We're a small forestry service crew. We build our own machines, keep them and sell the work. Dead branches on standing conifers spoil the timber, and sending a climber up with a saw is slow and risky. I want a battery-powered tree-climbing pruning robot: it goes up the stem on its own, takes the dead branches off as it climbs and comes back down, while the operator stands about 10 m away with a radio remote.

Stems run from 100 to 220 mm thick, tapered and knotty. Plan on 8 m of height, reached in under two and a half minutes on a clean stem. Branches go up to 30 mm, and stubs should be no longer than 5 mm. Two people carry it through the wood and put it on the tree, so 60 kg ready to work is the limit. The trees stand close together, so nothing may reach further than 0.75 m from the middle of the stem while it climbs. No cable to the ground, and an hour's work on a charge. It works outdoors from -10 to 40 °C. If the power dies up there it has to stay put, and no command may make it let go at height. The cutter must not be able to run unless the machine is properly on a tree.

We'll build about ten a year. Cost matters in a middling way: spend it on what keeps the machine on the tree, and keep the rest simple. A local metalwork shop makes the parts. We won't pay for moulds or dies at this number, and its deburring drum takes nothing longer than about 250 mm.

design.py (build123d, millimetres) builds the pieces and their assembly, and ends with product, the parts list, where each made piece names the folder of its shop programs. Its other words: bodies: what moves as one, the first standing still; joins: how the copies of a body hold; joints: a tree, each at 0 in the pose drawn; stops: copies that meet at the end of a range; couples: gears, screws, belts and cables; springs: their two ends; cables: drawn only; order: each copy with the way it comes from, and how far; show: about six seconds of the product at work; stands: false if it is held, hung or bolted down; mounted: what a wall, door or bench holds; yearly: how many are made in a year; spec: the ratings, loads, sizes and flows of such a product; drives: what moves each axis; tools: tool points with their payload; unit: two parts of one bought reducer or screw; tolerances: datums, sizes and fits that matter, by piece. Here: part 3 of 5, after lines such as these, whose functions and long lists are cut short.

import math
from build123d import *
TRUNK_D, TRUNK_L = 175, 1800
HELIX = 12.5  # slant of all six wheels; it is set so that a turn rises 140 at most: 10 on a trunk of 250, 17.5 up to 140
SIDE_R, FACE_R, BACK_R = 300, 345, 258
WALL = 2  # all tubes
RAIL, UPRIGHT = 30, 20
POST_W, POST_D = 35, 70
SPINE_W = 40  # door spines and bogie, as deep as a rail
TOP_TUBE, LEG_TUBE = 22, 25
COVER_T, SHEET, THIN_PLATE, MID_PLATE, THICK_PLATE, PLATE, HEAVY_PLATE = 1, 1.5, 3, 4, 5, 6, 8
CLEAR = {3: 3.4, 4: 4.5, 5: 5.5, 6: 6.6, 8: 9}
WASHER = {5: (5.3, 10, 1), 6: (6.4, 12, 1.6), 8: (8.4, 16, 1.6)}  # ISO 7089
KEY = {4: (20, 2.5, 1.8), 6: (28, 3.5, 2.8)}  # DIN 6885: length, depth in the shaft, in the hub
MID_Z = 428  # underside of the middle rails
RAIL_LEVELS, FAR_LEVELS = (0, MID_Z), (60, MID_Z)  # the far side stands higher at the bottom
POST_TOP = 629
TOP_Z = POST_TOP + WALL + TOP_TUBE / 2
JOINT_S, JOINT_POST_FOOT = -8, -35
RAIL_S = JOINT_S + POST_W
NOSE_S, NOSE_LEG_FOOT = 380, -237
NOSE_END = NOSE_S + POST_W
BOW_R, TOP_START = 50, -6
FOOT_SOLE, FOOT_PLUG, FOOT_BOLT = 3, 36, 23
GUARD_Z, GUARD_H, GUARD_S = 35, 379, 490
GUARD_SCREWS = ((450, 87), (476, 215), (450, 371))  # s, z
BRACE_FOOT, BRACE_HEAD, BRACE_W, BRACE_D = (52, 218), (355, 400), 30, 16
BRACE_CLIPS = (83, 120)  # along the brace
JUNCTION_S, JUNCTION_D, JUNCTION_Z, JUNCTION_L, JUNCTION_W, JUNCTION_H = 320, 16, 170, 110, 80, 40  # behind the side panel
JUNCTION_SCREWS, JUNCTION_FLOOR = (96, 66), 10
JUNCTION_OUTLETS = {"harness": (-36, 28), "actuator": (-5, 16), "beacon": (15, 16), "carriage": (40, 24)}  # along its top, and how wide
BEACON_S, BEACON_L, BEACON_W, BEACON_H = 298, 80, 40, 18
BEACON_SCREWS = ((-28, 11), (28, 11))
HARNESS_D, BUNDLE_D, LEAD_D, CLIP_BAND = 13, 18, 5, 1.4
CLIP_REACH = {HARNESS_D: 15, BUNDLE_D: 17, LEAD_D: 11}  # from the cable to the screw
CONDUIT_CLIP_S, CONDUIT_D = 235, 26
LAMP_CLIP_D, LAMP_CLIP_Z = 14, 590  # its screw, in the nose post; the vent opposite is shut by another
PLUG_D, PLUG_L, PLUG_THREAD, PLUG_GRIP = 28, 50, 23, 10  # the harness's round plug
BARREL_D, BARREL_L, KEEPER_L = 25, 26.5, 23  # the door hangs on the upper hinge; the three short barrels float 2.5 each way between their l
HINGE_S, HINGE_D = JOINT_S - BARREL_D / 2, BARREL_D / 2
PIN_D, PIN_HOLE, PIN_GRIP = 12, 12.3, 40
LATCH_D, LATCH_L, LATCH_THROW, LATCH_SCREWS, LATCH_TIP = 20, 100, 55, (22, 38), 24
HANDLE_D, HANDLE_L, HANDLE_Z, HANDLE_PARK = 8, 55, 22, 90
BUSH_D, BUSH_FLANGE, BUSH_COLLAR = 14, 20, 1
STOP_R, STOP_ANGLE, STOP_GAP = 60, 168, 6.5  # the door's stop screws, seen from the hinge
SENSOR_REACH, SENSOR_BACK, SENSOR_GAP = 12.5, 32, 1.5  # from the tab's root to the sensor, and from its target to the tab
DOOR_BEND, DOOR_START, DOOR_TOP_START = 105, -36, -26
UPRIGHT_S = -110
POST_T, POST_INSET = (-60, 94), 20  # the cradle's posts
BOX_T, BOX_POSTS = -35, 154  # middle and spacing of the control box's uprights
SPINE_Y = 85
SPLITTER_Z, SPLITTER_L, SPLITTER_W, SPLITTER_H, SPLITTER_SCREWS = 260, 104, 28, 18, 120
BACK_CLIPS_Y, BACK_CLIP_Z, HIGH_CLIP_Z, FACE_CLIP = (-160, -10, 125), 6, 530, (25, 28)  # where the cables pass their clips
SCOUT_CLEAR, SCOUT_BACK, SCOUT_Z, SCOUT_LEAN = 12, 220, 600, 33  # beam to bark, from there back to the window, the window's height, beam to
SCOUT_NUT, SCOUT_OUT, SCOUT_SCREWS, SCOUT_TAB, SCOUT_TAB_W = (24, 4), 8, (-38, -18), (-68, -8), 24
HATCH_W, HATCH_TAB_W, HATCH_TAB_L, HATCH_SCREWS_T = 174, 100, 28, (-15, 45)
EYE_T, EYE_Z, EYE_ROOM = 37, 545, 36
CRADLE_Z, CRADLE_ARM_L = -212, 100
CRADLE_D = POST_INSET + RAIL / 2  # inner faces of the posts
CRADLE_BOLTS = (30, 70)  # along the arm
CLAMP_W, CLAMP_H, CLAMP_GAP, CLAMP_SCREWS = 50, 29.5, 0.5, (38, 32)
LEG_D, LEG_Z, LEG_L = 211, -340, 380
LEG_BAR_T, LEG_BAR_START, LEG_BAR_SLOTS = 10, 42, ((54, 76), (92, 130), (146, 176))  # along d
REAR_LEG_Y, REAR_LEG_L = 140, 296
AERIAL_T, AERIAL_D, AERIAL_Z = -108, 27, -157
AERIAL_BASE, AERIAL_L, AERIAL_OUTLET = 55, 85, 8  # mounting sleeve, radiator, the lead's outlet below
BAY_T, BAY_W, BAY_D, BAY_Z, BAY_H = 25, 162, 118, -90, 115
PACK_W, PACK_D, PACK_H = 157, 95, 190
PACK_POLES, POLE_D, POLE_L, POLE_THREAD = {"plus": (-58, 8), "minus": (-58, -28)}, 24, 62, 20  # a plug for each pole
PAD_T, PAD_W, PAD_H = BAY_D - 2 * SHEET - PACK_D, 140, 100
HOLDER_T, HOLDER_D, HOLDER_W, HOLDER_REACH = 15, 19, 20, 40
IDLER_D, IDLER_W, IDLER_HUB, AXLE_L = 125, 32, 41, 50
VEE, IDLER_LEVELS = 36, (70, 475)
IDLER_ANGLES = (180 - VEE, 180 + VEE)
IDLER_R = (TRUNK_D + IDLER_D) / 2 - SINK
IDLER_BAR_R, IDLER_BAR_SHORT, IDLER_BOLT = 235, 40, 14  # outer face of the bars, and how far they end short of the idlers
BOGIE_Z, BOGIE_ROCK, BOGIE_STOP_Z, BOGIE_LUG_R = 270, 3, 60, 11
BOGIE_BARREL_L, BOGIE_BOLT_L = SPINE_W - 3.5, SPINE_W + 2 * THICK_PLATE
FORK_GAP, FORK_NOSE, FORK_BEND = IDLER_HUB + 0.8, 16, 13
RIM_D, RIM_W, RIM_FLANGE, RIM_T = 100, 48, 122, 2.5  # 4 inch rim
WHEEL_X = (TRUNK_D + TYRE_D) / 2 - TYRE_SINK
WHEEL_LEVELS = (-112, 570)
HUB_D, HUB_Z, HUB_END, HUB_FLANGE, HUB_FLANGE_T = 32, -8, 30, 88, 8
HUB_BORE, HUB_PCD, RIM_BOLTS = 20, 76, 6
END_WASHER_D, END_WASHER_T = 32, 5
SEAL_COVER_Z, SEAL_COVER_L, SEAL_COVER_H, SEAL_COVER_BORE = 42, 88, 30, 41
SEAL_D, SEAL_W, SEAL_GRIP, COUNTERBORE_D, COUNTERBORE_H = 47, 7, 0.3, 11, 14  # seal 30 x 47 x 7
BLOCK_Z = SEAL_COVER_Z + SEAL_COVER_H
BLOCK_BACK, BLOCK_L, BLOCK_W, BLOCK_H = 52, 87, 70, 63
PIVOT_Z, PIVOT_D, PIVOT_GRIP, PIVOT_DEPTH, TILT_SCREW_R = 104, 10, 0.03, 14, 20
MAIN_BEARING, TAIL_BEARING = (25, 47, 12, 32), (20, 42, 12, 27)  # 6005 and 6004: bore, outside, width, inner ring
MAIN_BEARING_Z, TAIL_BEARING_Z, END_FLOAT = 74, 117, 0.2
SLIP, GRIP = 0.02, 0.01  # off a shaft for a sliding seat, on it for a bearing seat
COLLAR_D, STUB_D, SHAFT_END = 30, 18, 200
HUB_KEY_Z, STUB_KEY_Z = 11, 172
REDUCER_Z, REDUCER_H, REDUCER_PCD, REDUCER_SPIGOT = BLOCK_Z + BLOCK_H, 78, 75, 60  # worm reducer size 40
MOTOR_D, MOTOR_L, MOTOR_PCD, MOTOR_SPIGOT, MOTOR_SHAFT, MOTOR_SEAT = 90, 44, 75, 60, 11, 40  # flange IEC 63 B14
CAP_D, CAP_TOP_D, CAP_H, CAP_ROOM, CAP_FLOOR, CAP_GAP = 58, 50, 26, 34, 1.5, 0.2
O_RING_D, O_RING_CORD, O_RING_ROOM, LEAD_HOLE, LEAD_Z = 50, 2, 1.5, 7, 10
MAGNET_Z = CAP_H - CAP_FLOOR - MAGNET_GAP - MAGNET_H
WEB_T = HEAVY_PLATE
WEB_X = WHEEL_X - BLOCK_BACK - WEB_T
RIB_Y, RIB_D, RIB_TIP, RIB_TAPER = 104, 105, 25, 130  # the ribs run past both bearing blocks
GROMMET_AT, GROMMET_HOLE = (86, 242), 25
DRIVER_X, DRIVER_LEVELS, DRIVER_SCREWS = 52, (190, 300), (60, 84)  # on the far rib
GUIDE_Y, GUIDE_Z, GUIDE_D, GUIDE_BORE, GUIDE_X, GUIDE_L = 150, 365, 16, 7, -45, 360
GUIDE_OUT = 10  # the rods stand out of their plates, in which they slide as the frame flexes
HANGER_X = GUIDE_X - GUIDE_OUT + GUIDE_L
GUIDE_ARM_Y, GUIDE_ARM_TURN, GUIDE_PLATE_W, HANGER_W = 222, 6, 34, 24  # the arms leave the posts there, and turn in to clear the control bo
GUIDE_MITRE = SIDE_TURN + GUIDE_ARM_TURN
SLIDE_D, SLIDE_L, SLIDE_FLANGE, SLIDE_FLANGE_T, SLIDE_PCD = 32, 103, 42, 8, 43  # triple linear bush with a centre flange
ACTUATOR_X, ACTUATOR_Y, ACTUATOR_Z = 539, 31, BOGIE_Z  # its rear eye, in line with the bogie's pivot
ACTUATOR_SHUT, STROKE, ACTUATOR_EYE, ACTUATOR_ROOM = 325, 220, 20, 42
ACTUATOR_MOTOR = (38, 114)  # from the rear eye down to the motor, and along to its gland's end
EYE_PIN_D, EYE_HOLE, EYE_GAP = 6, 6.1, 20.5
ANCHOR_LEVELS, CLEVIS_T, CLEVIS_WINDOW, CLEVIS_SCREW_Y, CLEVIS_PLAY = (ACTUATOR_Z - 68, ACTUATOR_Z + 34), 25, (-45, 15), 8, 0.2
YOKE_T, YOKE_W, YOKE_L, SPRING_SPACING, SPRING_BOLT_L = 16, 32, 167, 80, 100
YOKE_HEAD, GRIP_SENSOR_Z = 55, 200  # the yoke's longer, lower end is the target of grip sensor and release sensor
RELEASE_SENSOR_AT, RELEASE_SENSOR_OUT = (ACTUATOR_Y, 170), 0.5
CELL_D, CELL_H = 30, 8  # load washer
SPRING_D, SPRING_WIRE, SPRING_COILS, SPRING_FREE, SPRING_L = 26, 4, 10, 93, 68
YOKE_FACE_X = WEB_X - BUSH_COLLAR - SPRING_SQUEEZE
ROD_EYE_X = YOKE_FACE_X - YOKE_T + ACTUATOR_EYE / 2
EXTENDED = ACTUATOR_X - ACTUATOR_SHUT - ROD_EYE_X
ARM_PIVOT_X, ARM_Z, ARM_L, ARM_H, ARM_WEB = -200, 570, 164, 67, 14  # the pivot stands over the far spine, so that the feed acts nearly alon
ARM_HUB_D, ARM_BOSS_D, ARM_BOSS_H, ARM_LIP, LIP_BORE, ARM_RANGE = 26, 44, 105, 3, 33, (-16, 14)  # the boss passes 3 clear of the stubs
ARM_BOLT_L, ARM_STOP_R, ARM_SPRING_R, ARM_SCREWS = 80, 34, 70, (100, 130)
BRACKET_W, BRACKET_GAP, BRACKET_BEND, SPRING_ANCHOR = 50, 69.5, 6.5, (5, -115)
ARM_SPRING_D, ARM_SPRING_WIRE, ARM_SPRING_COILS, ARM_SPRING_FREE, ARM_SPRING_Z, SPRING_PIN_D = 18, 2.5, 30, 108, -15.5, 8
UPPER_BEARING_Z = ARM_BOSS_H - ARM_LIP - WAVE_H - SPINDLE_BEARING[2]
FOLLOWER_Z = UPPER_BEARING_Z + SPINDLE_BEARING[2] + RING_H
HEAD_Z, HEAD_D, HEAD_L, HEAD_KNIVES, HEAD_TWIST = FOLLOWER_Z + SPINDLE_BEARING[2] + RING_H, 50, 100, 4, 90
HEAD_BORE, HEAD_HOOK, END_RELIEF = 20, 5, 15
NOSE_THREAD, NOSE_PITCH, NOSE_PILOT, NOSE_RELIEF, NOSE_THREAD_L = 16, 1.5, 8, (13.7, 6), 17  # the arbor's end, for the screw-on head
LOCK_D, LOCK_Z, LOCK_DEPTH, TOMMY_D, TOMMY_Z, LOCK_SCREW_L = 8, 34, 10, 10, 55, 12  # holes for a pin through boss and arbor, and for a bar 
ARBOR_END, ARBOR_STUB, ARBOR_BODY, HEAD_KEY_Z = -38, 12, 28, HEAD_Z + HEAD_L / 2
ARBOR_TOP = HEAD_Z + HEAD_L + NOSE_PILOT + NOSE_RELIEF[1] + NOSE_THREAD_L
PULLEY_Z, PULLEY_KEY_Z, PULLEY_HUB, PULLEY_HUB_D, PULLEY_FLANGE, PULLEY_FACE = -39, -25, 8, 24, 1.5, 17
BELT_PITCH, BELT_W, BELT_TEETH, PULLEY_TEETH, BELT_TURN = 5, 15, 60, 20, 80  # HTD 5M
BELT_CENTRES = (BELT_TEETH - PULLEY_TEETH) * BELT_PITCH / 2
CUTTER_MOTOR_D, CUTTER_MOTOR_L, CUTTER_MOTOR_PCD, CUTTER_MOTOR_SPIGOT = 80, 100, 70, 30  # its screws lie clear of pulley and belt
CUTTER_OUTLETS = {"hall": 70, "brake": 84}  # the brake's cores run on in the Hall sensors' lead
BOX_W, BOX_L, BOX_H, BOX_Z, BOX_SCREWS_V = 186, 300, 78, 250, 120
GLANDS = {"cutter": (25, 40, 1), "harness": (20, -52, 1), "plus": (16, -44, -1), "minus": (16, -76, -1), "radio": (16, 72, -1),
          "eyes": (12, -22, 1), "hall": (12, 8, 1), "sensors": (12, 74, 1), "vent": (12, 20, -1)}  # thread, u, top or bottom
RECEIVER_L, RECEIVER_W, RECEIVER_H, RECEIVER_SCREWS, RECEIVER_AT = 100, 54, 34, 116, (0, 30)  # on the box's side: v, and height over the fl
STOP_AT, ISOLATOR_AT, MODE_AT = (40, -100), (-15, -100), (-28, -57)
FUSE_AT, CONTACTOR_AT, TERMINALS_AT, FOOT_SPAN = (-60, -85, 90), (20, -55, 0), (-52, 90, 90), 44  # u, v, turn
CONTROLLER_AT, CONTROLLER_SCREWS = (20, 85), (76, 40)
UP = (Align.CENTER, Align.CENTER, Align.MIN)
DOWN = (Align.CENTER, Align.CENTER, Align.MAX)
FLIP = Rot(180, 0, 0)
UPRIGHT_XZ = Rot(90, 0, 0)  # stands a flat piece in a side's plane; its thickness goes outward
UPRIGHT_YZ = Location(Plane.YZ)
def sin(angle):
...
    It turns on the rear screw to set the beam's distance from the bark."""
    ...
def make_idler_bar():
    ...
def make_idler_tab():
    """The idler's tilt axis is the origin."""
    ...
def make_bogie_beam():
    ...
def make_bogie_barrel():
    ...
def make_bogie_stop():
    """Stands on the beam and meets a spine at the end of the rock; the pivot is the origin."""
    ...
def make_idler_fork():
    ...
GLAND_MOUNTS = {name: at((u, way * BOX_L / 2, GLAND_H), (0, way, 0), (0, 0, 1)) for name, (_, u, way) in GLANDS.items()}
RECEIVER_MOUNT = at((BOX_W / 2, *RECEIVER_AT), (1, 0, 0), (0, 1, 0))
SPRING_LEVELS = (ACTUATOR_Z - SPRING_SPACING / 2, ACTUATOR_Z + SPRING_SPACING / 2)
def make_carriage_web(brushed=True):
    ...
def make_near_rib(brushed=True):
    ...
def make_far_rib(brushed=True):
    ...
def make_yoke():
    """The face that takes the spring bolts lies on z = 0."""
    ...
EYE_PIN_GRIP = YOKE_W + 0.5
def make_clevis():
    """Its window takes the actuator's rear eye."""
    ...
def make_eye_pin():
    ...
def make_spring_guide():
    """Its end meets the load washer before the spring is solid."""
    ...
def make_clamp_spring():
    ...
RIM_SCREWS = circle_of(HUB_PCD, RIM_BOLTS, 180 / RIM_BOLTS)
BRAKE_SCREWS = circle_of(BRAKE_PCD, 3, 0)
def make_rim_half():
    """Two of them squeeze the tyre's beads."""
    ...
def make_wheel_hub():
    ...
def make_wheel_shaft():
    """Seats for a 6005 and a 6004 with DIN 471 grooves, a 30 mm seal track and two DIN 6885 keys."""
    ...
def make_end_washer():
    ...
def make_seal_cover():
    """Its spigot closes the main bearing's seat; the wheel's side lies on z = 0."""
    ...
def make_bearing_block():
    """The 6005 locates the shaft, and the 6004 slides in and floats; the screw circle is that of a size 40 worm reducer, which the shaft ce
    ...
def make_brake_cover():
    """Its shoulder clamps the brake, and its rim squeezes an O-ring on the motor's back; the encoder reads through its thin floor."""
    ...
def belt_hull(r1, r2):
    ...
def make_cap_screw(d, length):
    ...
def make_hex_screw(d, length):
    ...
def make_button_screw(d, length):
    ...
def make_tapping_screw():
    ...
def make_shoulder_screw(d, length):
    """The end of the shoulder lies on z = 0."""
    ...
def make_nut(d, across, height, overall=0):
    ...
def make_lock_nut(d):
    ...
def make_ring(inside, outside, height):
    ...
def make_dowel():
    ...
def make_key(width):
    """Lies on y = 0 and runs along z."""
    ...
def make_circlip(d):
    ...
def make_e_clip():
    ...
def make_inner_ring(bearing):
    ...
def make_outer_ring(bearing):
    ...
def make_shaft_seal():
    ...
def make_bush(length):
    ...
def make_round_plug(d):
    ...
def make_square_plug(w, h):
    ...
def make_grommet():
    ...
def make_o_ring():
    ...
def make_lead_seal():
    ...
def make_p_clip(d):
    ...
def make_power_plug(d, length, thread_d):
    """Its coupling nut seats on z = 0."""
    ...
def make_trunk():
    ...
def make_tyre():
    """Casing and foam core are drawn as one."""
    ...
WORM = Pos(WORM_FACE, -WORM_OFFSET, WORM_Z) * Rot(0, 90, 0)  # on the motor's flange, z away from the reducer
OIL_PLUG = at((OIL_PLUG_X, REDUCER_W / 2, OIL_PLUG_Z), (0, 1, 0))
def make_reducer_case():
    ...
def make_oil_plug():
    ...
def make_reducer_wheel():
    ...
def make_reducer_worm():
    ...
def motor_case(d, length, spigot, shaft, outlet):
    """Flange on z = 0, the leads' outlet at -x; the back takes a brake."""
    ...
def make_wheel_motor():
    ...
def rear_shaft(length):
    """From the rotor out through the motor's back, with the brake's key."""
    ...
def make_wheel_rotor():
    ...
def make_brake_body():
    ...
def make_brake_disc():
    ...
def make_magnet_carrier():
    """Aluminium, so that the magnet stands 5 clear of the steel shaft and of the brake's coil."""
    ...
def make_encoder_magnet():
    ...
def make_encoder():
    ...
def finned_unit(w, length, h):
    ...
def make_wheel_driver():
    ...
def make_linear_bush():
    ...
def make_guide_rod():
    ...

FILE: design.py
def make_actuator_housing():
    """The rear eye is the origin, with its pin along y; the rod points to +z and the motor lies at -x."""
    beside, gear, nose = ACTUATOR_MOTOR[0], 44, ACTUATOR_SHUT - 17
    with BuildPart() as housing:
        with BuildSketch(Plane.XY.offset(14)):
            with Locations((-beside / 2, 0)):
                SlotCenterToCenter(beside, 44)
        extrude(amount=gear - 14)
        fillet(housing.edges().group_by(Axis.Z)[0] + housing.edges().group_by(Axis.Z)[-1], 2.5)
        Box(ACTUATOR_EYE, ACTUATOR_EYE, 16, align=UP)
        Cylinder(ACTUATOR_EYE / 2, ACTUATOR_EYE, rotation=(90, 0, 0))
        Cylinder(3.2, ACTUATOR_EYE, rotation=(90, 0, 0), mode=Mode.SUBTRACT)  # its play lets the actuator line up with the guides
        with Locations((-beside, 0, gear)):
            Cylinder(17, ACTUATOR_MOTOR[1] - gear - 12, align=UP)  # motor
            Cylinder(5, ACTUATOR_MOTOR[1] - gear, align=UP)  # cable gland
        steps((33, gear, nose), (36, nose - 14, nose))
        bore(ACTUATOR_EYE + 0.1, gear - 2, nose)
    return housing.part


def make_actuator_rod():
    tip = ACTUATOR_SHUT + ACTUATOR_EYE / 2
    with BuildPart() as rod:
        steps((ACTUATOR_EYE, 44, tip))
        chamfer(rims(rod, ACTUATOR_EYE, tip), 2)
        drill([at((0, ACTUATOR_EYE / 2, ACTUATOR_SHUT), (0, 1, 0))], EYE_HOLE, ACTUATOR_EYE)
    return rod.part


def make_idler_wheel():
    rim, web, boss = 99, 4, 30
    with BuildPart() as wheel:
        Cylinder(rim / 2, IDLER_W)
        Cylinder(rim / 2 - web, IDLER_W, mode=Mode.SUBTRACT)
        Cylinder(rim / 2 - 1, web)
        with PolarLocations((rim + boss) / 4 - 2, 6):
            Box((rim - boss) / 2, 3, 0.75 * IDLER_W)
        Cylinder(boss / 2, IDLER_HUB)
        Cylinder(PIN_D / 2 + 0.04, IDLER_HUB, mode=Mode.SUBTRACT)
    return wheel.part


def make_idler_tread():
    with BuildPart() as tread:
        Cylinder(IDLER_D / 2, IDLER_W)
        fillet(tread.edges().filter_by(GeomType.CIRCLE), 5)
        Cylinder(99 / 2, IDLER_W, mode=Mode.SUBTRACT)
    return tread.part


def make_latch_housing():
    """Its slot leads the handle up, and a quarter turn to the side, where it stays."""
    slot = HANDLE_D + 0.4
    with BuildPart() as housing:
        with BuildSketch():
            SlotCenterPoint((LATCH_SCREWS[1] / 2, 0), (0, 0), LATCH_D)
            holes([(x, 0) for x in LATCH_SCREWS], CLEAR[5])
        extrude(amount=MID_PLATE)
        steps((LATCH_D, 0, LATCH_L))
        bore(PIN_D + 0.05, 0, LATCH_L - WALL)
        with Locations((0, 0, HANDLE_Z - HANDLE_D / 2)):
            Box(slot, LATCH_D, LATCH_THROW + slot, align=(Align.CENTER, Align.MAX, Align.MIN), mode=Mode.SUBTRACT)
        with Locations((-slot / 2, slot / 2, HANDLE_Z - HANDLE_D / 2 + LATCH_THROW - 0.2)):
            Box(LATCH_D, LATCH_D, slot, align=(Align.MIN, Align.MAX, Align.MIN), mode=Mode.SUBTRACT)
    return housing.part


def make_latch_pin():
    """Shut, its handle points outward, clear of the post; parked, it lies along the rail."""
    tip, d = -RAIL - HEAVY_PLATE - LATCH_TIP, PIN_D - 0.05
    with BuildPart() as pin:
        steps((d, tip + 5, HANDLE_Z + HANDLE_D))
        with Locations((0, 0, tip)):
            Cone(3, d / 2, 5, align=UP)  # draws the door into line
        with Locations(at((0, 0, HANDLE_Z), (0, -1, 0))):
            Cylinder(HANDLE_D / 2, HANDLE_L, align=UP)
    return pin.part


def make_proximity_sensor():
    with BuildPart() as sensor:
        steps((12, -50, 0), (8, -58, -50))
    return sensor.part


def make_release_sensor():
    with BuildPart() as sensor:
        steps((18, -50, 0), (12, -58, -50))
    return sensor.part


def make_branch_sensor():
    with BuildPart() as sensor:
        steps((18, -55, 0), (12, -68, -55))
        bore(14, -0.5, 0)  # window
    return sensor.part


SPLITTER_SOCKETS = (-33, -11, 11, 33)


def make_sensor_splitter():
    with BuildPart() as splitter:
        with BuildSketch():
            SlotCenterToCenter(SPLITTER_SCREWS, 14)
            holes([(way * SPLITTER_SCREWS / 2, 0) for way in (1, -1)], CLEAR[4])
        extrude(amount=MID_PLATE)
        with BuildSketch():
            RectangleRounded(SPLITTER_L, SPLITTER_W, 4)
        extrude(amount=SPLITTER_H)
        with Locations(*[at((x, SPLITTER_W / 2, SPLITTER_H / 2), (0, 1, 0)) for x in SPLITTER_SOCKETS]):
            Cylinder(7, 14, align=UP)  # M12 sockets with their plugs
    return splitter.part


def make_beacon():
    with BuildPart() as lamp:
        with BuildSketch():
            RectangleRounded(BEACON_L, BEACON_W, 12)
        extrude(amount=-BEACON_H)
        fillet(lamp.edges().group_by(Axis.Z)[0], 7)
        drill(BEACON_SCREWS, 4, 8)
    return lamp.part


def junction_outlet(name):
    return at((JUNCTION_OUTLETS[name][0], -JUNCTION_W / 2, JUNCTION_H / 2), (0, -1, 0))


def make_junction_box():
    """A socket for the harness, and one M20 and two M12 glands; its screws lie in channels at the corners."""
    with BuildPart() as junction:
        with BuildSketch():
            RectangleRounded(JUNCTION_L, JUNCTION_W, 6)
        extrude(amount=JUNCTION_H)
        fillet(junction.edges().group_by(Axis.Z)[-1], 2)
        for name, (_, wide) in JUNCTION_OUTLETS.items():
            with Locations(junction_outlet(name)):
                Cylinder(*((PLUG_THREAD / 2, PLUG_GRIP) if name == "harness" else (wide / 2, wide + 6)), align=UP)
        corners = [(x, y, JUNCTION_H) for x, y in corners_of(*JUNCTION_SCREWS)]
        drill(corners, CLEAR[4], JUNCTION_H)
        drill(corners, 8.5, JUNCTION_H - JUNCTION_FLOOR)
    return junction.part


def make_eye_lamp():
    with BuildPart() as body:
        steps((29, 0, 2), (11, 2, 4), (13, 4, 5), (22, -42, 0))
        with Locations((-12, 0, -42), (12, 0, -42)):  # a bay for each lead
            Box(22, 14, 9, align=UP, mode=Mode.SUBTRACT)
    return body.part


def make_eye_lens():
    with BuildPart() as lens:
        steps((29, 2, 5))
        fillet(rims(lens, 29, 5), 2)
        bore(11, 2, 5)
        bore(13, 4, 5)
    return lens.part


def make_ring_nut():
    with BuildPart() as nut:
        add(make_ring(22, 29, 5))
        drill([(x, y, 5) for x, y in circle_of(30, 6)], 3, 5)
    return nut.part


def make_stop_body():
    with BuildPart() as body:
        steps((29.5, 0, 11), (22, -13, 0))
        fillet(rims(body, 29.5, 11), 1.2)
        bore(18.2, 5, 11)
    return body.part


def make_stop_head():
    with BuildPart() as head:
        steps((40, 20, 39), (18, 10, 20))
        fillet(rims(head, 40, 39), 9)
    return head.part


def make_contact_blocks():
    with BuildPart() as contacts:
        with Locations((0, 0, -13)):
            Box(29.5, 29.5, 6, align=DOWN)
        with Locations((-5, 0, -19), (5, 0, -19)):
            Box(9.7, 38, 28, align=DOWN)
    return contacts.part


def make_mode_switch():
    with BuildPart() as body:
        steps((29.5, 0, 11), (22, -13, 0))
        fillet(rims(body, 29.5, 11), 1.2)
        bore(12.1, 0, 11)
    return body.part


def make_mode_key():
    with BuildPart() as key:
        with BuildSketch(Plane.XZ):
            with Locations((0, 22)):
                RectangleRounded(22, 22, 6)
        extrude(amount=1.5, both=True)
        steps((12, 0, 12))
    return key.part


def make_isolator():
    with BuildPart() as body:
        with BuildSketch(Plane.XY.offset(-SHEET)):
            RectangleRounded(44, 44, 8)
        extrude(amount=-34)
        with Locations((-11, 0, -SHEET - 34), (11, 0, -SHEET - 34)):
            Cylinder(4, 12, align=DOWN)  # terminal studs
        steps((22, -SHEET, 12))
        bore(12.1, 0, 12)
    return body.part


def make_isolator_key():
    with BuildPart() as key:
        with BuildSketch(Plane.XY.offset(14)):
            SlotOverall(42, 12.5)
        extrude(amount=16)
        steps((12, 0, 14))
    return key.part


def footed_unit(w, length, h):
    """A unit with a mounting foot at each end."""
    with BuildPart() as unit:
        with BuildSketch():
            SlotCenterToCenter(FOOT_SPAN, 14)
            holes([(-FOOT_SPAN / 2, 0), (FOOT_SPAN / 2, 0)], CLEAR[4])
        extrude(amount=MID_PLATE)
        with BuildSketch():
            RectangleRounded(w, length, min(w, length) / 3)
        extrude(amount=h)
        with Locations((-w / 4, 0, h), (w / 4, 0, h)):
            Cylinder(3, 8, align=UP)  # terminal studs
    return unit.part


def make_cutter_controller():
    with BuildPart() as controller:
        with BuildSketch():
            RectangleRounded(CONTROLLER_SCREWS[0] + 12, CONTROLLER_SCREWS[1] + 16, 4)
            holes(corners_of(*CONTROLLER_SCREWS), CLEAR[4])
        extrude(amount=MID_PLATE)
        add(finned_unit(CONTROLLER_SCREWS[0] - 14, CONTROLLER_SCREWS[1] + 14, 46))
    return controller.part


def make_battery():
    with BuildPart() as pack:
        Box(PACK_W, PACK_D, PACK_H, align=UP)
        fillet(pack.edges(), 4)
        with Locations(*[(x, y, PACK_H) for x, y in PACK_POLES.values()]):
            Cylinder(POLE_THREAD / 2, PLUG_GRIP, align=UP)
        with BuildSketch(Plane.XZ) as handle:
            with Locations((22, PACK_H)):
                RectangleRounded(100, 76, 16)
                RectangleRounded(84, 56, 8, mode=Mode.SUBTRACT)
        extrude(handle.sketch, amount=10, both=True)
    return pack.part

def make_aerial():
    """The clamp takes its metal sleeve, and the radiator stands free above it."""
    top = AERIAL_BASE + AERIAL_L
    with BuildPart() as aerial:
        steps((8, -AERIAL_OUTLET, 0), (LEG_TUBE, 0, AERIAL_BASE), (LEG_TUBE - 3, AERIAL_BASE, top))
        fillet(rims(aerial, LEG_TUBE - 3, top), 8)
    return aerial.part


def make_receiver():
    with BuildPart() as receiver:
        with BuildSketch():
            SlotCenterToCenter(RECEIVER_SCREWS, 14)
            holes([(way * RECEIVER_SCREWS / 2, 0) for way in (1, -1)], CLEAR[4])
        extrude(amount=MID_PLATE)
        with BuildSketch():
            RectangleRounded(RECEIVER_L, RECEIVER_W, 6)
        extrude(amount=RECEIVER_H)
        fillet(receiver.edges().group_by(Axis.Z)[-1], 3)
        with Locations(*[at((-RECEIVER_L / 2, way * 17, RECEIVER_H / 2), (-1, 0, 0)) for way in (1, -1)]):
            Cylinder(7, 14, align=UP)  # outlets of its lead and of the aerial's
    return receiver.part


def make_cutter_motor():
    with BuildPart() as case:
        add(motor_case(CUTTER_MOTOR_D, CUTTER_MOTOR_L, CUTTER_MOTOR_SPIGOT, ARBOR_STUB, 24))
        with Locations(*[at((4 - CUTTER_MOTOR_D / 2, 0, z), (-1, 0, 0)) for z in CUTTER_OUTLETS.values()]):
            Cylinder(5, 12, align=UP)
        drill([at((x, y, 0), (0, 0, -1)) for x, y in circle_of(CUTTER_MOTOR_PCD, 4)], 5, 9)
    return case.part


def make_cutter_rotor():
    with BuildPart() as rotor:
        steps((ARBOR_STUB - SLIP, PULLEY_Z, 12.2), (CUTTER_MOTOR_D - 31, 12.2, CUTTER_MOTOR_L - 12.2))
        rear_shaft(CUTTER_MOTOR_L)
        with Locations((0, ARBOR_STUB / 2 - KEY[4][1], PULLEY_KEY_Z)):
            add(make_key(4))
    return rotor.part


PITCH_R = PULLEY_TEETH * BELT_PITCH / (2 * math.pi)


def make_pulley():
    tip, top = PITCH_R - 0.57, PULLEY_HUB + PULLEY_FLANGE + PULLEY_FACE
    with BuildPart() as pulley:
        with BuildSketch(Plane.XY.offset(PULLEY_HUB)):
            Circle(tip)
            with PolarLocations(tip, PULLEY_TEETH):
                SlotOverall(4.3, 3.2, mode=Mode.SUBTRACT)
        extrude(amount=PULLEY_FLANGE + PULLEY_FACE)
        steps((PULLEY_HUB_D, 0, PULLEY_HUB), (2 * tip + 6, PULLEY_HUB, PULLEY_HUB + PULLEY_FLANGE), (2 * tip + 6, top, top + PULLEY_FLANGE))
        keyed_bore(4, ARBOR_STUB, 0, top + PULLEY_FLANGE)
        drill([at((PULLEY_HUB_D / 2, 0, PULLEY_HUB / 2), (1, 0, 0))], 4, PULLEY_HUB_D / 2)
    return pulley.part


def belt_point(s, h):
    """The point that lies a share s of the way round the belt, and h outside its pitch line."""
    back, share = divmod(2 * s, 1)
    along = share * BELT_TEETH * BELT_PITCH / 2
    x, y = polar(PITCH_R + h, 90 - math.degrees(max(0, along - BELT_CENTRES) / PITCH_R))
    x += min(along, BELT_CENTRES)
    return (BELT_CENTRES - x, -y) if back else (x, y)


def make_belt():
    tooth = ((-0.34, -0.57), (-0.15, -2.4), (0.15, -2.4), (0.34, -0.57))
    with BuildPart() as belt:
        with BuildSketch():
            add(belt_hull(PITCH_R + 1.2, PITCH_R + 1.2))
            Polygon(*[belt_point((k + u) / BELT_TEETH, h) for k in range(BELT_TEETH) for u, h in tooth][::-1], align=None, mode=Mode.SUBTRACT)
        extrude(amount=BELT_W / 2, both=True)
    return belt.part


def knife_body():
    """Four helical knives with a hooked face and a relieved back."""
    tip, gullet, step = HEAD_D / 2, HEAD_D / 2 - 8, 360 / HEAD_KNIVES
    with BuildSketch() as section:
        with BuildLine():
            for k in range(HEAD_KNIVES):
                edge = polar(tip, k * step + HEAD_HOOK)
                ThreePointArc(polar(gullet, (k - 1) * step), polar(tip - 3, (k - 0.45) * step), edge)
                Line(edge, polar(gullet, k * step))
        make_face()
    with BuildPart() as head:
        add(Solid.extrude_linear_with_rotation(section.face(), (0, 0, 0), (0, 0, HEAD_L), HEAD_TWIST))
    return head.part


def make_cutter_head():
    with BuildPart() as head:
        add(knife_body())
        keyed_bore(6, HEAD_BORE, 0, HEAD_L)
    return head.part


END_HEAD_DEPTH = ARBOR_TOP - HEAD_Z - HEAD_L + 4


def across_head(z, r, turn=0):
    """A place that looks outward through the back of a knife."""
    return Rot(0, 0, HEAD_TWIST * z / HEAD_L + 180 / HEAD_KNIVES + turn) * at((r, 0, z), (1, 0, 0))


LOCK_SCREWS = [across_head(NOSE_PILOT + NOSE_RELIEF[1] / 2, NOSE_RELIEF[0] / 2 + LOCK_SCREW_L, turn) for turn in (0, 180)]


def make_end_cutter_head():
    """Its knives run on over the end to the centre, relieved behind, so that it ramps or plunges into a branch from below."""
    with BuildPart() as head:
        add(knife_body())
        for k in range(HEAD_KNIVES):
            with Locations(Pos(0, 0, HEAD_L) * Rot(0, 0, HEAD_TWIST + HEAD_HOOK + k * 360 / HEAD_KNIVES) * Rot(END_RELIEF, 0, 0) * Pos(0, -0.3)):
                Box(HEAD_D, HEAD_D, HEAD_D / 2, align=(Align.MIN, Align.MAX, Align.MIN), mode=Mode.SUBTRACT)
        bore(HEAD_BORE, 0, NOSE_PILOT + 1)
        bore(NOSE_THREAD, 0, END_HEAD_DEPTH)
        drill([screw * Pos(0, 0, HEAD_D / 2 - LOCK_SCREW_L) for screw in LOCK_SCREWS], 5, HEAD_D / 2)
        drill([across_head(TOMMY_Z, HEAD_D / 2)], TOMMY_D, HEAD_D)
    return head.part


# ---- Places

X_WAY, Y_WAY = Rot(0, 90, 0), Rot(-90, 0, 0)  # turn a piece's z to +x and to +y
JOINT_POSTS = [side(hand, JOINT_S + POST_W / 2, POST_D / 2, JOINT_POST_FOOT) * Rot(0, 0, turn) for hand, turn in zip(HANDS, (0, 180))]
CARRIAGE = ROBOT * Pos(WEB_X, 0, 0)
WEB = CARRIAGE * UPRIGHT_YZ
NEAR_RIB, FAR_RIB = (CARRIAGE * Pos(WEB_T, y, 0) * UPRIGHT_XZ for y in (-RIB_Y, RIB_Y + THIN_PLATE))
UNITS = [ROBOT * Pos(WHEEL_X, 0, z) * Rot(turn - HELIX, 0, 0) for z, turn in zip(WHEEL_LEVELS, (0, 180))]
MOTORS = [unit * WORM for unit in UNITS]
DRIVERS = [FAR_RIB * Pos(DRIVER_X, z, THIN_PLATE) for z in DRIVER_LEVELS]
GUIDE_ARMS = [ROBOT * at((GUIDE_X + PLATE, -hand * GUIDE_END_Y, GUIDE_Z), (1, 0, 0), (0, -hand, 0)) * Rot(0, GUIDE_ARM_TURN, 0) for hand in HANDS]
GUIDE_GUSSETS = [arm * at((RAIL / 2, y, GUIDE_ARM_L + RAIL / 2 * sin(GUIDE_MITRE) / cos(GUIDE_MITRE)), (0, 1, 0), (0, 0, 1))
                 for arm in GUIDE_ARMS for y in (-RAIL / 2, RAIL / 2 - THIN_PLATE)]
SLIDES = [WEB * Pos(y, GUIDE_Z, WEB_T) for y in (-GUIDE_Y, GUIDE_Y)]
SPRINGS = [WEB * Pos(ACTUATOR_Y, z) for z in SPRING_LEVELS]
GRIP_SENSOR = WEB * Pos(ACTUATOR_Y, GRIP_SENSOR_Z)
RELEASE_SENSOR = WEB * Pos(*RELEASE_SENSOR_AT, -RELEASE_SENSOR_OUT)
ACTUATOR = ROBOT * Pos(ACTUATOR_X, ACTUATOR_Y, ACTUATOR_Z)
EYE_PINS = [ROBOT * at((x, ACTUATOR_Y - YOKE_W / 2, ACTUATOR_Z), (0, -1, 0), (0, 0, 1)) for x in (ACTUATOR_X, ROD_EYE_X)]
BRACE = side(1, BRACE_FOOT[0], BRACE_D + MID_PLATE, BRACE_FOOT[1]) * UPRIGHT_XZ * Rot(0, 0, math.degrees(math.asin((BRACE_HEAD[1] - BRACE_FOOT[1]) / BRACE_L)))
CLIPS = [BRACE * at((along, CLIP_REACH[HARNESS_D] - BRACE_W / 4, 0), (0, 0, -1), (0, -1, 0)) for along in BRACE_CLIPS]
RAIL_CLIPS = [NEAR * at((CONDUIT_CLIP_S, CONDUIT_D, MID_Z + RAIL), (0, 0, 1), (0, -1, 0)), FACE * at((*FACE_CLIP, MID_Z + RAIL), (0, 0, 1), (0, -1, 0)),
              NEAR * at((UPRIGHT_S + CLIP_REACH[HARNESS_D], RAIL, SPLITTER_Z + SPLITTER_SCREWS / 2), (0, 1, 0), (-1, 0, 0))]
LOW_CLIPS = [ROBOT * at((RAIL - BACK_R, y, BACK_CLIP_Z), (1, 0, 0), (0, 0, 1)) for y in BACK_CLIPS_Y]
HIGH_CLIPS = [ROBOT * at((RAIL - BACK_R, y, HIGH_CLIP_Z), (1, 0, 0), (0, 0, -1)) for y in (SPINE_Y, -SPINE_Y)]
CLIP_SCREWS = [clip * Pos(CLIP_REACH[d], 0, 2 * CLIP_BAND) for clips, d in ((RAIL_CLIPS, HARNESS_D), (LOW_CLIPS + HIGH_CLIPS, BUNDLE_D)) for clip in clips]
JUNCTION = side(1, JUNCTION_S, JUNCTION_D, JUNCTION_Z) * Y_WAY
BEACON = side(1, BEACON_S, BEACON_W / 2, POST_TOP + WALL - THIN_PLATE)
LAMP_CLIP = NEAR * at((NOSE_S, LAMP_CLIP_D, LAMP_CLIP_Z), (-1, 0, 0), (0, -1, 0))
KNUCKLES = [side(hand, HINGE_S, HINGE_D, z) for hand in HANDS for z in RAIL_LEVELS]
LATCHES = [knuckle * Pos(0, 0, RAIL + HEAVY_PLATE) for knuckle in KNUCKLES[2:]]
BOGIE = ROBOT * Pos(BOGIE_X, 0, BOGIE_Z)
BOGIE_KNUCKLES = [BOGIE * at((0, way * SPINE_Y, 0), (0, way, 0), (1, 0, 0)) for way in (-1, 1)]
BARRELS = [(KNUCKLES[1] * Pos(0, 0, RAIL - BUSH_COLLAR - BARREL_L), BARREL_L),
           *[(knuckle * Pos(0, 0, (RAIL - KEEPER_L) / 2), KEEPER_L) for knuckle in (KNUCKLES[0], *KNUCKLES[2:])],
           *[(knuckle * Pos(0, 0, -length / 2), length) for knuckle, length in zip(BOGIE_KNUCKLES, (KEEPER_L, BOGIE_BARREL_L))]]
STOP_BRACKETS = [knuckle * Pos(0, 0, RAIL + THICK_PLATE + STOP_GAP) for knuckle in KNUCKLES[:2]]
DOOR_STOPS = [bracket * Pos(*polar(STOP_R, STOP_ANGLE), HEAVY_PLATE) for bracket in STOP_BRACKETS]
SENSORS = [side(-1, JOINT_S - SENSOR_BACK, RAIL + SENSOR_REACH, MID_Z + RAIL / 2) * at((0, 0, 0), (-1, 0, 0), (0, -1, 0)),  # one looks at the post, two at the latch pins' tips
           *[knuckle * at((PIN_D / 2 + SENSOR_BACK, 0, -THICK_PLATE - SENSOR_REACH), (-1, 0, 0), (0, 0, 1)) for knuckle in KNUCKLES[2:]]]
SCOUT = ROBOT * Rot(0, 0, IDLER_ANGLES[1]) * Pos(TRUNK_D / 2 + SCOUT_CLEAR, SCOUT_BACK, SCOUT_Z) * Rot(0, 0, -90)
SCOUT_BEAM = SCOUT * Rot(0, SCOUT_LEAN, 0)
HOOD_SCREWS = [SCOUT * Pos(x, 0, SCOUT_SEAT + MID_PLATE) for x in SCOUT_SCREWS]
SPLITTER = side(-1, UPRIGHT_S, RAIL, SPLITTER_Z) * at((0, 0, 0), (0, 1, 0), (0, 0, -1))
IDLERS = [ROBOT * Rot(0, 0, turn) * Pos(IDLER_R, 0, z) * Rot(-HELIX, 0, 0) for turn in IDLER_ANGLES for z in IDLER_LEVELS]
FORK_BOLTS = [idler * Pos(IDLER_BAR_R - IDLER_R, y, 0) * X_WAY for idler in IDLERS for y in (-IDLER_BOLT, IDLER_BOLT)]
AXLE_END = FORK_GAP / 2 + MID_PLATE - AXLE_L
CRADLE_MID = CRADLE_Z + RAIL / 2
TIE_D = CRADLE_D + CRADLE_ARM_L - UPRIGHT / 2
LEG_BAR = FACE * Pos(POST_T[1] + UPRIGHT / 2, 0, CRADLE_MID) * UPRIGHT_YZ
LEG_BOLTS = [LEG_BAR * Pos(CRADLE_D + along, 0) for along in CRADLE_BOLTS]
CLAMPS = [LEG_BAR * Pos(LEG_D, 0, LEG_BAR_T), FACE * Pos(AERIAL_T, AERIAL_D, AERIAL_Z) * Y_WAY]
FRONT_LEG = FACE * Pos(POST_T[1] + UPRIGHT / 2 + LEG_BAR_T + LEG_TUBE / 2, LEG_D, LEG_Z)
REAR_LEG = ROBOT * Pos(RAIL / 2 - BACK_R, REAR_LEG_Y, -REAR_LEG_L)
AERIAL = FACE * Pos(AERIAL_T, AERIAL_D + LEG_TUBE / 2, AERIAL_Z - CLAMP_W / 2)
BAY = FACE * Pos(BAY_T, CRADLE_D + BAY_D / 2, BAY_Z)
PACK = BAY * Pos(0, -PAD_T / 2, SHEET)
PACK_PLUGS = {name: PACK * Pos(x, y, PACK_H) for name, (x, y) in PACK_POLES.items()}
HOLDER = FACE * Pos(HOLDER_T, HOLDER_D, PACK_TOP)
RIVET_NUTS = [FACE * at((t, d, z), (0, 0, way)) for d, z, way in ((TOP_TUBE / 2, TOP_Z + TOP_TUBE / 2, 1), (RAIL / 2, 0, -1)) for t in HATCH_SCREWS_T]
EYES = [FACE * Pos(t, -COVER_T - SHEET, EYE_Z) * UPRIGHT_XZ for t in (-EYE_T, EYE_T)]
BOX = FAR_FACE * at((BOX_T, CRADLE_D, BOX_Z), (0, 1, 0), (-1, 0, 0))
RECEIVER = BOX * RECEIVER_MOUNT
STOP, ISOLATOR, MODE = (BOX * Pos(*place) * FLIP for place in (STOP_AT, ISOLATOR_AT, MODE_AT))
PIVOT = ROBOT * Pos(ARM_PIVOT_X, SPINE_Y, ARM_Z)
BRACKET_Z = -BUSH_COLLAR - THICK_PLATE
PIVOT_END = BRACKET_Z + 2 * THICK_PLATE + BRACKET_GAP - ARM_BOLT_L
ARM = PIVOT * Rot(0, 0, ARM_ANGLE)
SPINDLE = ARM * Pos(ARM_L, 0) * Rot(0, 0, BELT_TURN)
CUTTER_MOTOR = SPINDLE * Pos(BELT_CENTRES, 0) * Rot(0, 0, -90)
BRAKES = [*[motor * Pos(0, 0, MOTOR_L) for motor in MOTORS], CUTTER_MOTOR * Pos(0, 0, CUTTER_MOTOR_L)]
LOCK_HOLE = ARM * Pos(ARM_L + ARM_BOSS_D / 2, 0, LOCK_Z) * X_WAY
END_HEAD = SPINDLE * Pos(0, 0, HEAD_Z + HEAD_L)
SPINDLE_BEARINGS = (0, UPPER_BEARING_Z, FOLLOWER_Z)
SPRING_ENDS = [(PIVOT * Pos(*end, ARM_SPRING_Z)).position for end in (SPRING_ANCHOR, polar(ARM_SPRING_R, ARM_ANGLE))]
SPRING_LINE = SPRING_ENDS[1] - SPRING_ENDS[0]
ARM_SPRING = at(SPRING_ENDS[0], SPRING_LINE, Vector(0, 0, 1).cross(SPRING_LINE)) * Pos(0, 0, -HOOK_REACH)


def lift(z):
    return Pos(0, 0, z)


def footed(u, v, turn):
    return BOX * Pos(u, v, SHEET) * Rot(0, 0, turn)


def glands(d):
    return [BOX * GLAND_MOUNTS[name] for name, (size, _, _) in GLANDS.items() if size == d]


def tube_ends(s, d, z):
    """Both ends of a rail at the frame joint, z toward the nose."""
    return [side(hand, s, d, z) * Rot(0, 90 * hand, 0) for hand in HANDS]


if __name__ == "__main__":
    washer = {d: make_ring(*size) for d, size in WASHER.items()}
    assembly = Compound(children=[
        make_trunk(),  # Trunk-1
        *[post * make_joint_post() for post in JOINT_POSTS],  # Joint post
        *[post * screw * make_tapping_screw() for post in JOINT_POSTS for screw in POST_SCREWS],  # Post screw
        side(1, NOSE_S + POST_W / 2, POST_D / 2, NOSE_LEG_FOOT) * make_nose_post(),  # Nose post-1
        *[side(hand, s + POST_W / 2, POST_D / 2, POST_TOP) * make_post_cap() for hand, s in ((1, JOINT_S), (-1, JOINT_S), (1, NOSE_S))],  # Post cap
        *[side(1, RAIL_S, RAIL / 2, z + RAIL / 2) * X_WAY * make_near_rail() for z in RAIL_LEVELS],  # Near rail
        *[side(-1, NOSE_END, RAIL / 2, z + RAIL / 2) * X_WAY * make_far_rail() for z in FAR_LEVELS],  # Far rail
        side(-1, NOSE_END - RAIL / 2, RAIL / 2, 0) * make_bow_stub(),  # Bow stub-1
        *[ROBOT * lift(z + RAIL / 2) * make_nose_bow() for z in RAIL_LEVELS],  # Nose bow
        *[ROBOT * lift(z) * make_nose_plate() for z in (FAR_LEVELS[0] + RAIL, MID_Z - MID_PLATE)],  # Nose plate
        ROBOT * lift(TOP_Z) * make_top_rail(),  # Top rail-1
        *[arm * make_guide_arm() for arm in GUIDE_ARMS],  # Guide arm
        *[place * make_guide_gusset() for place in GUIDE_GUSSETS],  # Guide gusset
        *[ROBOT * at((GUIDE_X, -hand * GUIDE_Y, GUIDE_Z), (1, 0, 0), (0, -hand, 0)) * make_guide_plate() for hand in HANDS],  # Guide plate
        *[ROBOT * Pos(HANGER_X, -hand * GUIDE_Y, GUIDE_Z) * UPRIGHT_YZ * make_guide_hanger() for hand in HANDS],  # Guide hanger
        *[ROBOT * lift(z) * make_anchor_plate() for z in ANCHOR_LEVELS],  # Anchor plate
        *[side(1, NOSE_END, PLATE, z) * UPRIGHT_XZ * make_guard_tab() for _, z in GUARD_SCREWS],  # Guard tab
        *[side(1, s, BRACE_D + MID_PLATE + PLATE, z) * UPRIGHT_XZ * Rot(0, 0, turn) * make_brace_tab() for s, z, turn in ((RAIL_S, BRACE_FOOT[1], 0), (NOSE_S, BRACE_HEAD[1], 180))],  # Brace tab
        BEACON * make_beacon_tab(),  # Beacon tab-1
        JUNCTION * lift(-MID_PLATE) * make_junction_plate(),  # Junction plate-1
        BARRELS[0][0] * make_hinge_barrel(),  # Hinge barrel-1
        *[barrel * make_latch_barrel() for barrel, _ in BARRELS[1:5]],  # Latch barrel
        BARRELS[5][0] * make_bogie_barrel(),  # Bogie barrel-1
        *[barrel * end * make_bush(12) for barrel, length in BARRELS for end in (lift(length), FLIP)],  # Barrel bush
        *[bracket * make_stop_bracket() for bracket in STOP_BRACKETS],  # Stop bracket
        *[stop * washer[8] for stop in DOOR_STOPS],  # Door stop washer
        *[stop * lift(WASHER[8][2]) * make_cap_screw(8, 20) for stop in DOOR_STOPS],  # Door stop screw, thread lock
        *[post * FLIP * make_square_plug(POST_W, POST_D) for post in JOINT_POSTS],  # Post plug
        *[end * make_round_plug(TOP_TUBE) for end in [e * FLIP for e in tube_ends(TOP_START, TOP_TUBE / 2, TOP_Z)] + tube_ends(DOOR_TOP_START, TOP_TUBE / 2, TOP_Z)],  # Top rail plug
        side(1, NOSE_S + POST_W / 2, POST_D / 2, NOSE_LEG_FOOT) * make_foot(),  # Foot-1
        side(1, NOSE_S, POST_D / 2, NOSE_LEG_FOOT + FOOT_BOLT) * X_WAY * FLIP * make_cap_screw(6, 45),  # Foot bolt-1
        side(1, NOSE_END, POST_D / 2, NOSE_LEG_FOOT + FOOT_BOLT) * X_WAY * make_lock_nut(6),  # Foot nut-1
        BRACE * make_brace(),  # Brace-1
        *[BRACE * Pos(along, 0, MID_PLATE) * make_cap_screw(6, 12) for along in (0, BRACE_L)],  # Brace screw, thread lock
        *[clip * make_p_clip(HARNESS_D) for clip in CLIPS + RAIL_CLIPS],  # Harness clip
        *[clip * Pos(CLIP_REACH[HARNESS_D], 0, -MID_PLATE) * FLIP * make_button_screw(5, 16) for clip in CLIPS],  # Clip screw
        *[clip * Pos(CLIP_REACH[HARNESS_D], 0, 2 * CLIP_BAND) * make_lock_nut(5) for clip in CLIPS],  # Clip nut
        *[clip * make_p_clip(BUNDLE_D) for clip in LOW_CLIPS + HIGH_CLIPS],  # Cable clip
        *[screw * make_tapping_screw() for screw in CLIP_SCREWS],  # Rail clip screw
        JUNCTION * make_junction_box(),  # Junction box-1
        *[JUNCTION * Pos(x, y, JUNCTION_FLOOR) * make_cap_screw(4, 16) for x, y in corners_of(*JUNCTION_SCREWS)],  # Junction screw, nylon patch
        JUNCTION * junction_outlet("harness") * make_power_plug(PLUG_D, PLUG_L, PLUG_THREAD),  # Harness plug-1
        NEAR * UPRIGHT_XZ * make_near_panel(),  # Near panel-1
        FAR * Pos(0, -COVER_T) * Rot(0, 0, 180) * UPRIGHT_XZ * make_far_panel(),  # Far panel-1
        NEAR * lift(GUARD_Z) * make_nose_guard(),  # Nose guard-1
        *[side(1, s, -SHEET, z) * UPRIGHT_XZ * make_button_screw(5, 10) for s, z in GUARD_SCREWS],  # Guard screw, thread lock
        BEACON * make_beacon(),  # Beacon-1
        *[BEACON * Pos(s, d, THIN_PLATE) * make_button_screw(4, 10) for s, d in BEACON_SCREWS],  # Beacon screw
        LAMP_CLIP * Pos(-CLIP_REACH[LEAD_D], 0) * make_p_clip(LEAD_D),  # Lamp lead clip-1
        *[LAMP_CLIP * place * make_tapping_screw() for place in (lift(2 * CLIP_BAND), lift(-POST_W) * FLIP)],  # Nose post screw
        *[ROBOT * Pos(GUIDE_X - GUIDE_OUT, -hand * GUIDE_Y, GUIDE_Z) * X_WAY * make_guide_rod() for hand in HANDS],  # Guide rod
        *[ROBOT * Pos(HANGER_X + PLATE, -hand * GUIDE_Y, GUIDE_Z) * X_WAY * make_hex_screw(8, 20) for hand in HANDS],  # Guide screw, thread lock
        ACTUATOR * make_clevis(),  # Clevis-1
        *[ACTUATOR * at((0, y, z - ACTUATOR_Z), (0, 0, way)) * make_cap_screw(6, 16) for z, way in ((ANCHOR_LEVELS[0], -1), (ANCHOR_LEVELS[1] + PLATE, 1)) for y in (-CLEVIS_SCREW_Y, CLEVIS_SCREW_Y)],  # Clevis screw, thread lock
        ACTUATOR * Rot(0, -90, 0) * make_actuator_housing(),  # Actuator housing-1
        ACTUATOR * Rot(0, -90, 0) * lift(EXTENDED) * make_actuator_rod(),  # Actuator rod-1
        *[pin * make_eye_pin() for pin in EYE_PINS],  # Eye pin
        *[pin * Rot(0, 0, 90) * lift(-EYE_PIN_GRIP - 0.725) * make_e_clip() for pin in EYE_PINS],  # Eye pin clip
        ROBOT * Pos(YOKE_FACE_X, ACTUATOR_Y, ACTUATOR_Z) * X_WAY * make_yoke(),  # Yoke-1
        *[spring * lift(YOKE_FACE_X - WEB_X) * make_shoulder_screw(PIN_D, SPRING_BOLT_L) for spring in SPRINGS],  # Spring bolt, thread lock
        *[spring * lift(WEB_T + CELL_H + SPRING_L) * make_spring_guide() for spring in SPRINGS],  # Spring guide
        *[spring * lift(WEB_T + CELL_H) * make_clamp_spring() for spring in SPRINGS],  # Clamp spring
        *[spring * lift(WEB_T) * make_ring(PIN_D + 0.3, CELL_D, CELL_H) for spring in SPRINGS],  # Load washer
        *[spring * FLIP * make_bush(WEB_T + BUSH_COLLAR) for spring in SPRINGS],  # Web bush
        WEB * make_carriage_web(),  # Carriage web-1
        NEAR_RIB * make_near_rib(),  # Near rib-1
        FAR_RIB * make_far_rib(),  # Far rib-1
        NEAR_RIB * Pos(*GROMMET_AT) * make_grommet(),  # Grommet-1
        GRIP_SENSOR * FLIP * make_proximity_sensor(),  # Grip sensor-1
        GRIP_SENSOR * lift(WEB_T) * make_nut(12, 18, 6),  # Grip sensor nut-1
        RELEASE_SENSOR * FLIP * make_release_sensor(),  # Release sensor-1
        RELEASE_SENSOR * lift(RELEASE_SENSOR_OUT + WEB_T) * make_nut(18, *SCOUT_NUT),  # Release sensor nut-1
        *[slide * make_linear_bush() for slide in SLIDES],  # Linear bush
        *[slide * Pos(x, y, SLIDE_FLANGE_T) * make_cap_screw(5, 16) for slide in SLIDES for x, y in circle_of(SLIDE_PCD, 4)],  # Linear bush screw, thread lock
        *[driver * make_wheel_driver() for driver in DRIVERS],  # Wheel driver
        *[driver * Pos(x, y, -THIN_PLATE) * FLIP * make_button_screw(4, 10) for driver in DRIVERS for x, y in corners_of(*DRIVER_SCREWS)],  # Driver screw, thread lock
        *[unit * lift(BLOCK_Z) * make_bearing_block() for unit in UNITS],  # Bearing block
        *[unit * Pos(-BLOCK_BACK - WEB_T, 0, PIVOT_Z) * X_WAY * make_dowel() for unit in UNITS],  # Tilt dowel
        *[unit * at((-BLOCK_BACK - WEB_T, 0, PIVOT_Z + z), (-1, 0, 0)) * washer[8] for unit in UNITS for z in (-TILT_SCREW_R, TILT_SCREW_R)],  # Tilt washer
        *[unit * at((-BLOCK_BACK - WEB_T - WASHER[8][2], 0, PIVOT_Z + z), (-1, 0, 0)) * make_cap_screw(8, 22) for unit in UNITS for z in (-TILT_SCREW_R, TILT_SCREW_R)],  # Tilt screw

        UNITS[0] * lift(SEAL_COVER_Z) * make_seal_cover(),  # Lower seal cover-1
        UNITS[1] * lift(SEAL_COVER_Z) * make_seal_cover(),  # Upper seal cover-1
        *[unit * lift(SEAL_COVER_Z) * make_shaft_seal() for unit in UNITS],  # Shaft seal
        *[unit * Pos(x, y, SEAL_COVER_Z + COUNTERBORE_H) * FLIP * make_cap_screw(6, 90) for unit in UNITS for x, y in circle_of(REDUCER_PCD, 4)],  # Reducer screw, thread lock
        *[unit * make_wheel_shaft() for unit in UNITS],  # Wheel shaft
        *[unit * lift(MAIN_BEARING_Z) * make_inner_ring(MAIN_BEARING) for unit in UNITS],  # Main bearing inner
        *[unit * lift(MAIN_BEARING_Z) * make_outer_ring(MAIN_BEARING) for unit in UNITS],  # Main bearing outer
        *[unit * lift(MAIN_BEARING_Z + MAIN_BEARING[2] + 0.05) * make_circlip(MAIN_BEARING[0]) for unit in UNITS],  # Main circlip
        *[unit * lift(TAIL_BEARING_Z) * make_inner_ring(TAIL_BEARING) for unit in UNITS],  # Tail bearing inner
        *[unit * lift(TAIL_BEARING_Z) * make_outer_ring(TAIL_BEARING) for unit in UNITS],  # Tail bearing outer
        *[unit * lift(TAIL_BEARING_Z + TAIL_BEARING[2] + 0.05) * make_circlip(TAIL_BEARING[0]) for unit in UNITS],  # Tail circlip
        *[unit * Pos(0, STUB_D / 2 - KEY[6][1], STUB_KEY_Z) * make_key(6) for unit in UNITS],  # Reducer key
        *[unit * Pos(0, HUB_BORE / 2 - KEY[6][1], HUB_KEY_Z) * make_key(6) for unit in UNITS],  # Hub key
        *[unit * make_reducer_case() for unit in UNITS],  # Reducer case
        *[unit * OIL_PLUG * make_oil_plug() for unit in UNITS],  # Oil plug
        *[unit * make_reducer_wheel() for unit in UNITS],  # Reducer wheel
        *[motor * make_reducer_worm() for motor in MOTORS],  # Reducer worm
        *[motor * make_wheel_motor() for motor in MOTORS],  # Wheel motor
        *[motor * make_wheel_rotor() for motor in MOTORS],  # Wheel rotor
        *[motor * Pos(x, y, MOTOR_SEAT) * make_cap_screw(5, 50) for motor in MOTORS for x, y in circle_of(MOTOR_PCD, 4)],  # Wheel motor screw, thread lock
        *[brake * make_brake_body() for brake in BRAKES],  # Brake body
        *[brake * make_brake_disc() for brake in BRAKES],  # Brake disc
        *[brake * make_brake_cover() for brake in BRAKES],  # Brake cover
        *[brake * lift(O_RING_ROOM / 2) * make_o_ring() for brake in BRAKES],  # Cover O-ring
        *[brake * at((-CAP_D / 2, 0, LEAD_Z), (-1, 0, 0)) * make_lead_seal() for brake in BRAKES],  # Lead seal
        *[brake * make_magnet_carrier() for brake in BRAKES[:2]],  # Magnet carrier
        *[brake * lift(MAGNET_Z) * make_encoder_magnet() for brake in BRAKES[:2]],  # Encoder magnet
        *[brake * lift(CAP_H) * make_encoder() for brake in BRAKES[:2]],  # Encoder
        *[brake * Pos(x, y, CAP_H + flange) * make_cap_screw(3, 35) for brake, flange in zip(BRAKES, (SHEET, SHEET, 0)) for x, y in BRAKE_SCREWS],  # Brake screw, thread lock
        *[unit * make_wheel_hub() for unit in UNITS],  # Wheel hub
        *[unit * half * make_rim_half() for unit in UNITS for half in (Pos(), FLIP)],  # Rim half
        *[unit * FLIP * make_tyre() for unit in UNITS],  # Tyre
        *[unit * FLIP * Pos(x, y, RIM_T) * make_cap_screw(6, 12) for unit in UNITS for x, y in RIM_SCREWS],  # Rim screw, thread lock
        *[unit * lift(HUB_Z) * FLIP * make_end_washer() for unit in UNITS],  # End washer
        *[unit * lift(HUB_Z - END_WASHER_T) * FLIP * make_cap_screw(8, 20) for unit in UNITS],  # Hub screw, thread lock
        ROBOT * lift(RAIL / 2) * make_door_bottom_rail(),  # Door bottom rail-1
        ROBOT * lift(MID_Z + RAIL / 2) * make_door_middle_rail(),  # Door middle rail-1
        ROBOT * lift(TOP_Z) * make_door_top_rail(),  # Door top rail-1
        *[side(hand, UPRIGHT_S, RAIL / 2, RAIL) * make_long_upright() for hand in HANDS],  # Long upright
        *[FAR_FACE * Pos(BOX_T + way * BOX_POSTS / 2, POST_INSET, RAIL) * make_box_upright() for way in (1, -1)],  # Box upright
        *[BACK * Pos(way * SPINE_Y, RAIL / 2, RAIL) * make_door_spine() for way in (1, -1)],  # Door spine
        *[place * Pos(0, RAIL / 2, MID_Z + RAIL) * make_short_upright() for place in (side(1, UPRIGHT_S, 0, 0), side(-1, UPRIGHT_S, 0, 0), BACK * Pos(SPINE_Y, 0))],  # Short upright
        BACK * Pos(-SPINE_Y, RAIL / 2, MID_Z + RAIL) * make_cutter_post(),  # Cutter post-1
        *[place * make_hinge_lug() for place in [knuckle * lift(-THICK_PLATE) for knuckle in KNUCKLES[:2]] + [knuckle * Rot(0, 180, 0) for knuckle in KNUCKLES[2:]]],  # Hinge lug
        *[knuckle * lift(RAIL) * make_stop_lug() for knuckle in KNUCKLES[:2]],  # Stop lug
        *[latch * Rot(0, 180, 0) * make_latch_lug() for latch in LATCHES],  # Latch lug
        *[end * make_square_plug(RAIL, RAIL) for z in RAIL_LEVELS for end in tube_ends(DOOR_START, RAIL / 2, z + RAIL / 2)],  # Rail plug
        *[knuckle * lift(-THICK_PLATE) * make_shoulder_screw(PIN_D, PIN_GRIP) for knuckle in KNUCKLES[:2]],  # Hinge bolt
        *[knuckle * lift(-THICK_PLATE) * FLIP * make_lock_nut(10) for knuckle in KNUCKLES[:2]],  # Hinge nut
        *[latch * make_latch_housing() for latch in LATCHES],  # Latch housing
        *[latch * Pos(x, 0, MID_PLATE) * make_cap_screw(5, 10) for latch in LATCHES for x in LATCH_SCREWS],  # Latch screw, thread lock
        *[latch * make_latch_pin() for latch in LATCHES],  # Latch pin
        *[sensor * make_sensor_tab() for sensor in SENSORS],  # Sensor tab
        *[sensor * lift(SENSOR_BACK - SENSOR_GAP) * make_proximity_sensor() for sensor in SENSORS],  # Latch sensor
        *[sensor * place * make_nut(12, 18, 6) for sensor in SENSORS for place in (lift(THIN_PLATE), FLIP)],  # Sensor nut
        SCOUT * lift(SCOUT_SEAT - PLATE) * make_branch_sensor_tab(),  # Branch sensor tab-1
        SCOUT * make_sensor_hood(),  # Sensor hood-1
        *[screw * washer[5] for screw in HOOD_SCREWS],  # Hood washer
        *[screw * lift(WASHER[5][2]) * make_cap_screw(5, 12) for screw in HOOD_SCREWS],  # Hood screw, thread lock
        SCOUT_BEAM * make_branch_sensor(),  # Branch sensor-1
        *[SCOUT_BEAM * lift(-SCOUT_OUT) * place * make_nut(18, *SCOUT_NUT) for place in (Pos(), lift(-MID_PLATE) * FLIP)],  # Branch sensor nut
        SPLITTER * make_sensor_splitter(),  # Sensor splitter-1
        *[SPLITTER * Pos(way * SPLITTER_SCREWS / 2, 0, MID_PLATE) * make_tapping_screw() for way in (1, -1)],  # Splitter screw
        *[knuckle * lift(z) * make_bogie_lug() for knuckle in BOGIE_KNUCKLES for z in (-BOGIE_BOLT_L / 2, SPINE_W / 2)],  # Bogie lug
        *[knuckle * lift(-BOGIE_BOLT_L / 2) * make_shoulder_screw(PIN_D, BOGIE_BOLT_L) for knuckle in BOGIE_KNUCKLES],  # Bogie bolt
        *[knuckle * lift(-BOGIE_BOLT_L / 2) * FLIP * make_lock_nut(10) for knuckle in BOGIE_KNUCKLES],  # Bogie nut
        ROBOT * at((BEAM_X, 0, BOGIE_Z), (0, 1, 0), (1, 0, 0)) * make_bogie_beam(),  # Bogie beam-1
        *[BOGIE * Pos(0, y, 0) * turn * lift(-PLATE / 2) * make_bogie_stop() for turn in (UPRIGHT_XZ, Y_WAY) for y in (-SPINE_Y, SPINE_Y)],  # Bogie stop
        *[ROBOT * Rot(0, 0, turn) * Pos(IDLER_BAR_MID, 0, IDLER_LEVELS[0] + IDLER_BAR_SHORT) * make_idler_bar() for turn in IDLER_ANGLES],  # Idler bar
        *[ROBOT * Rot(0, 0, turn) * Pos(IDLER_BAR_R, 0, z) * UPRIGHT_YZ * Rot(0, 0, end) * make_idler_tab() for turn in IDLER_ANGLES for z, end in zip(IDLER_LEVELS, (0, 180))],  # Idler tab
        *[idler * make_idler_fork() for idler in IDLERS],  # Idler fork
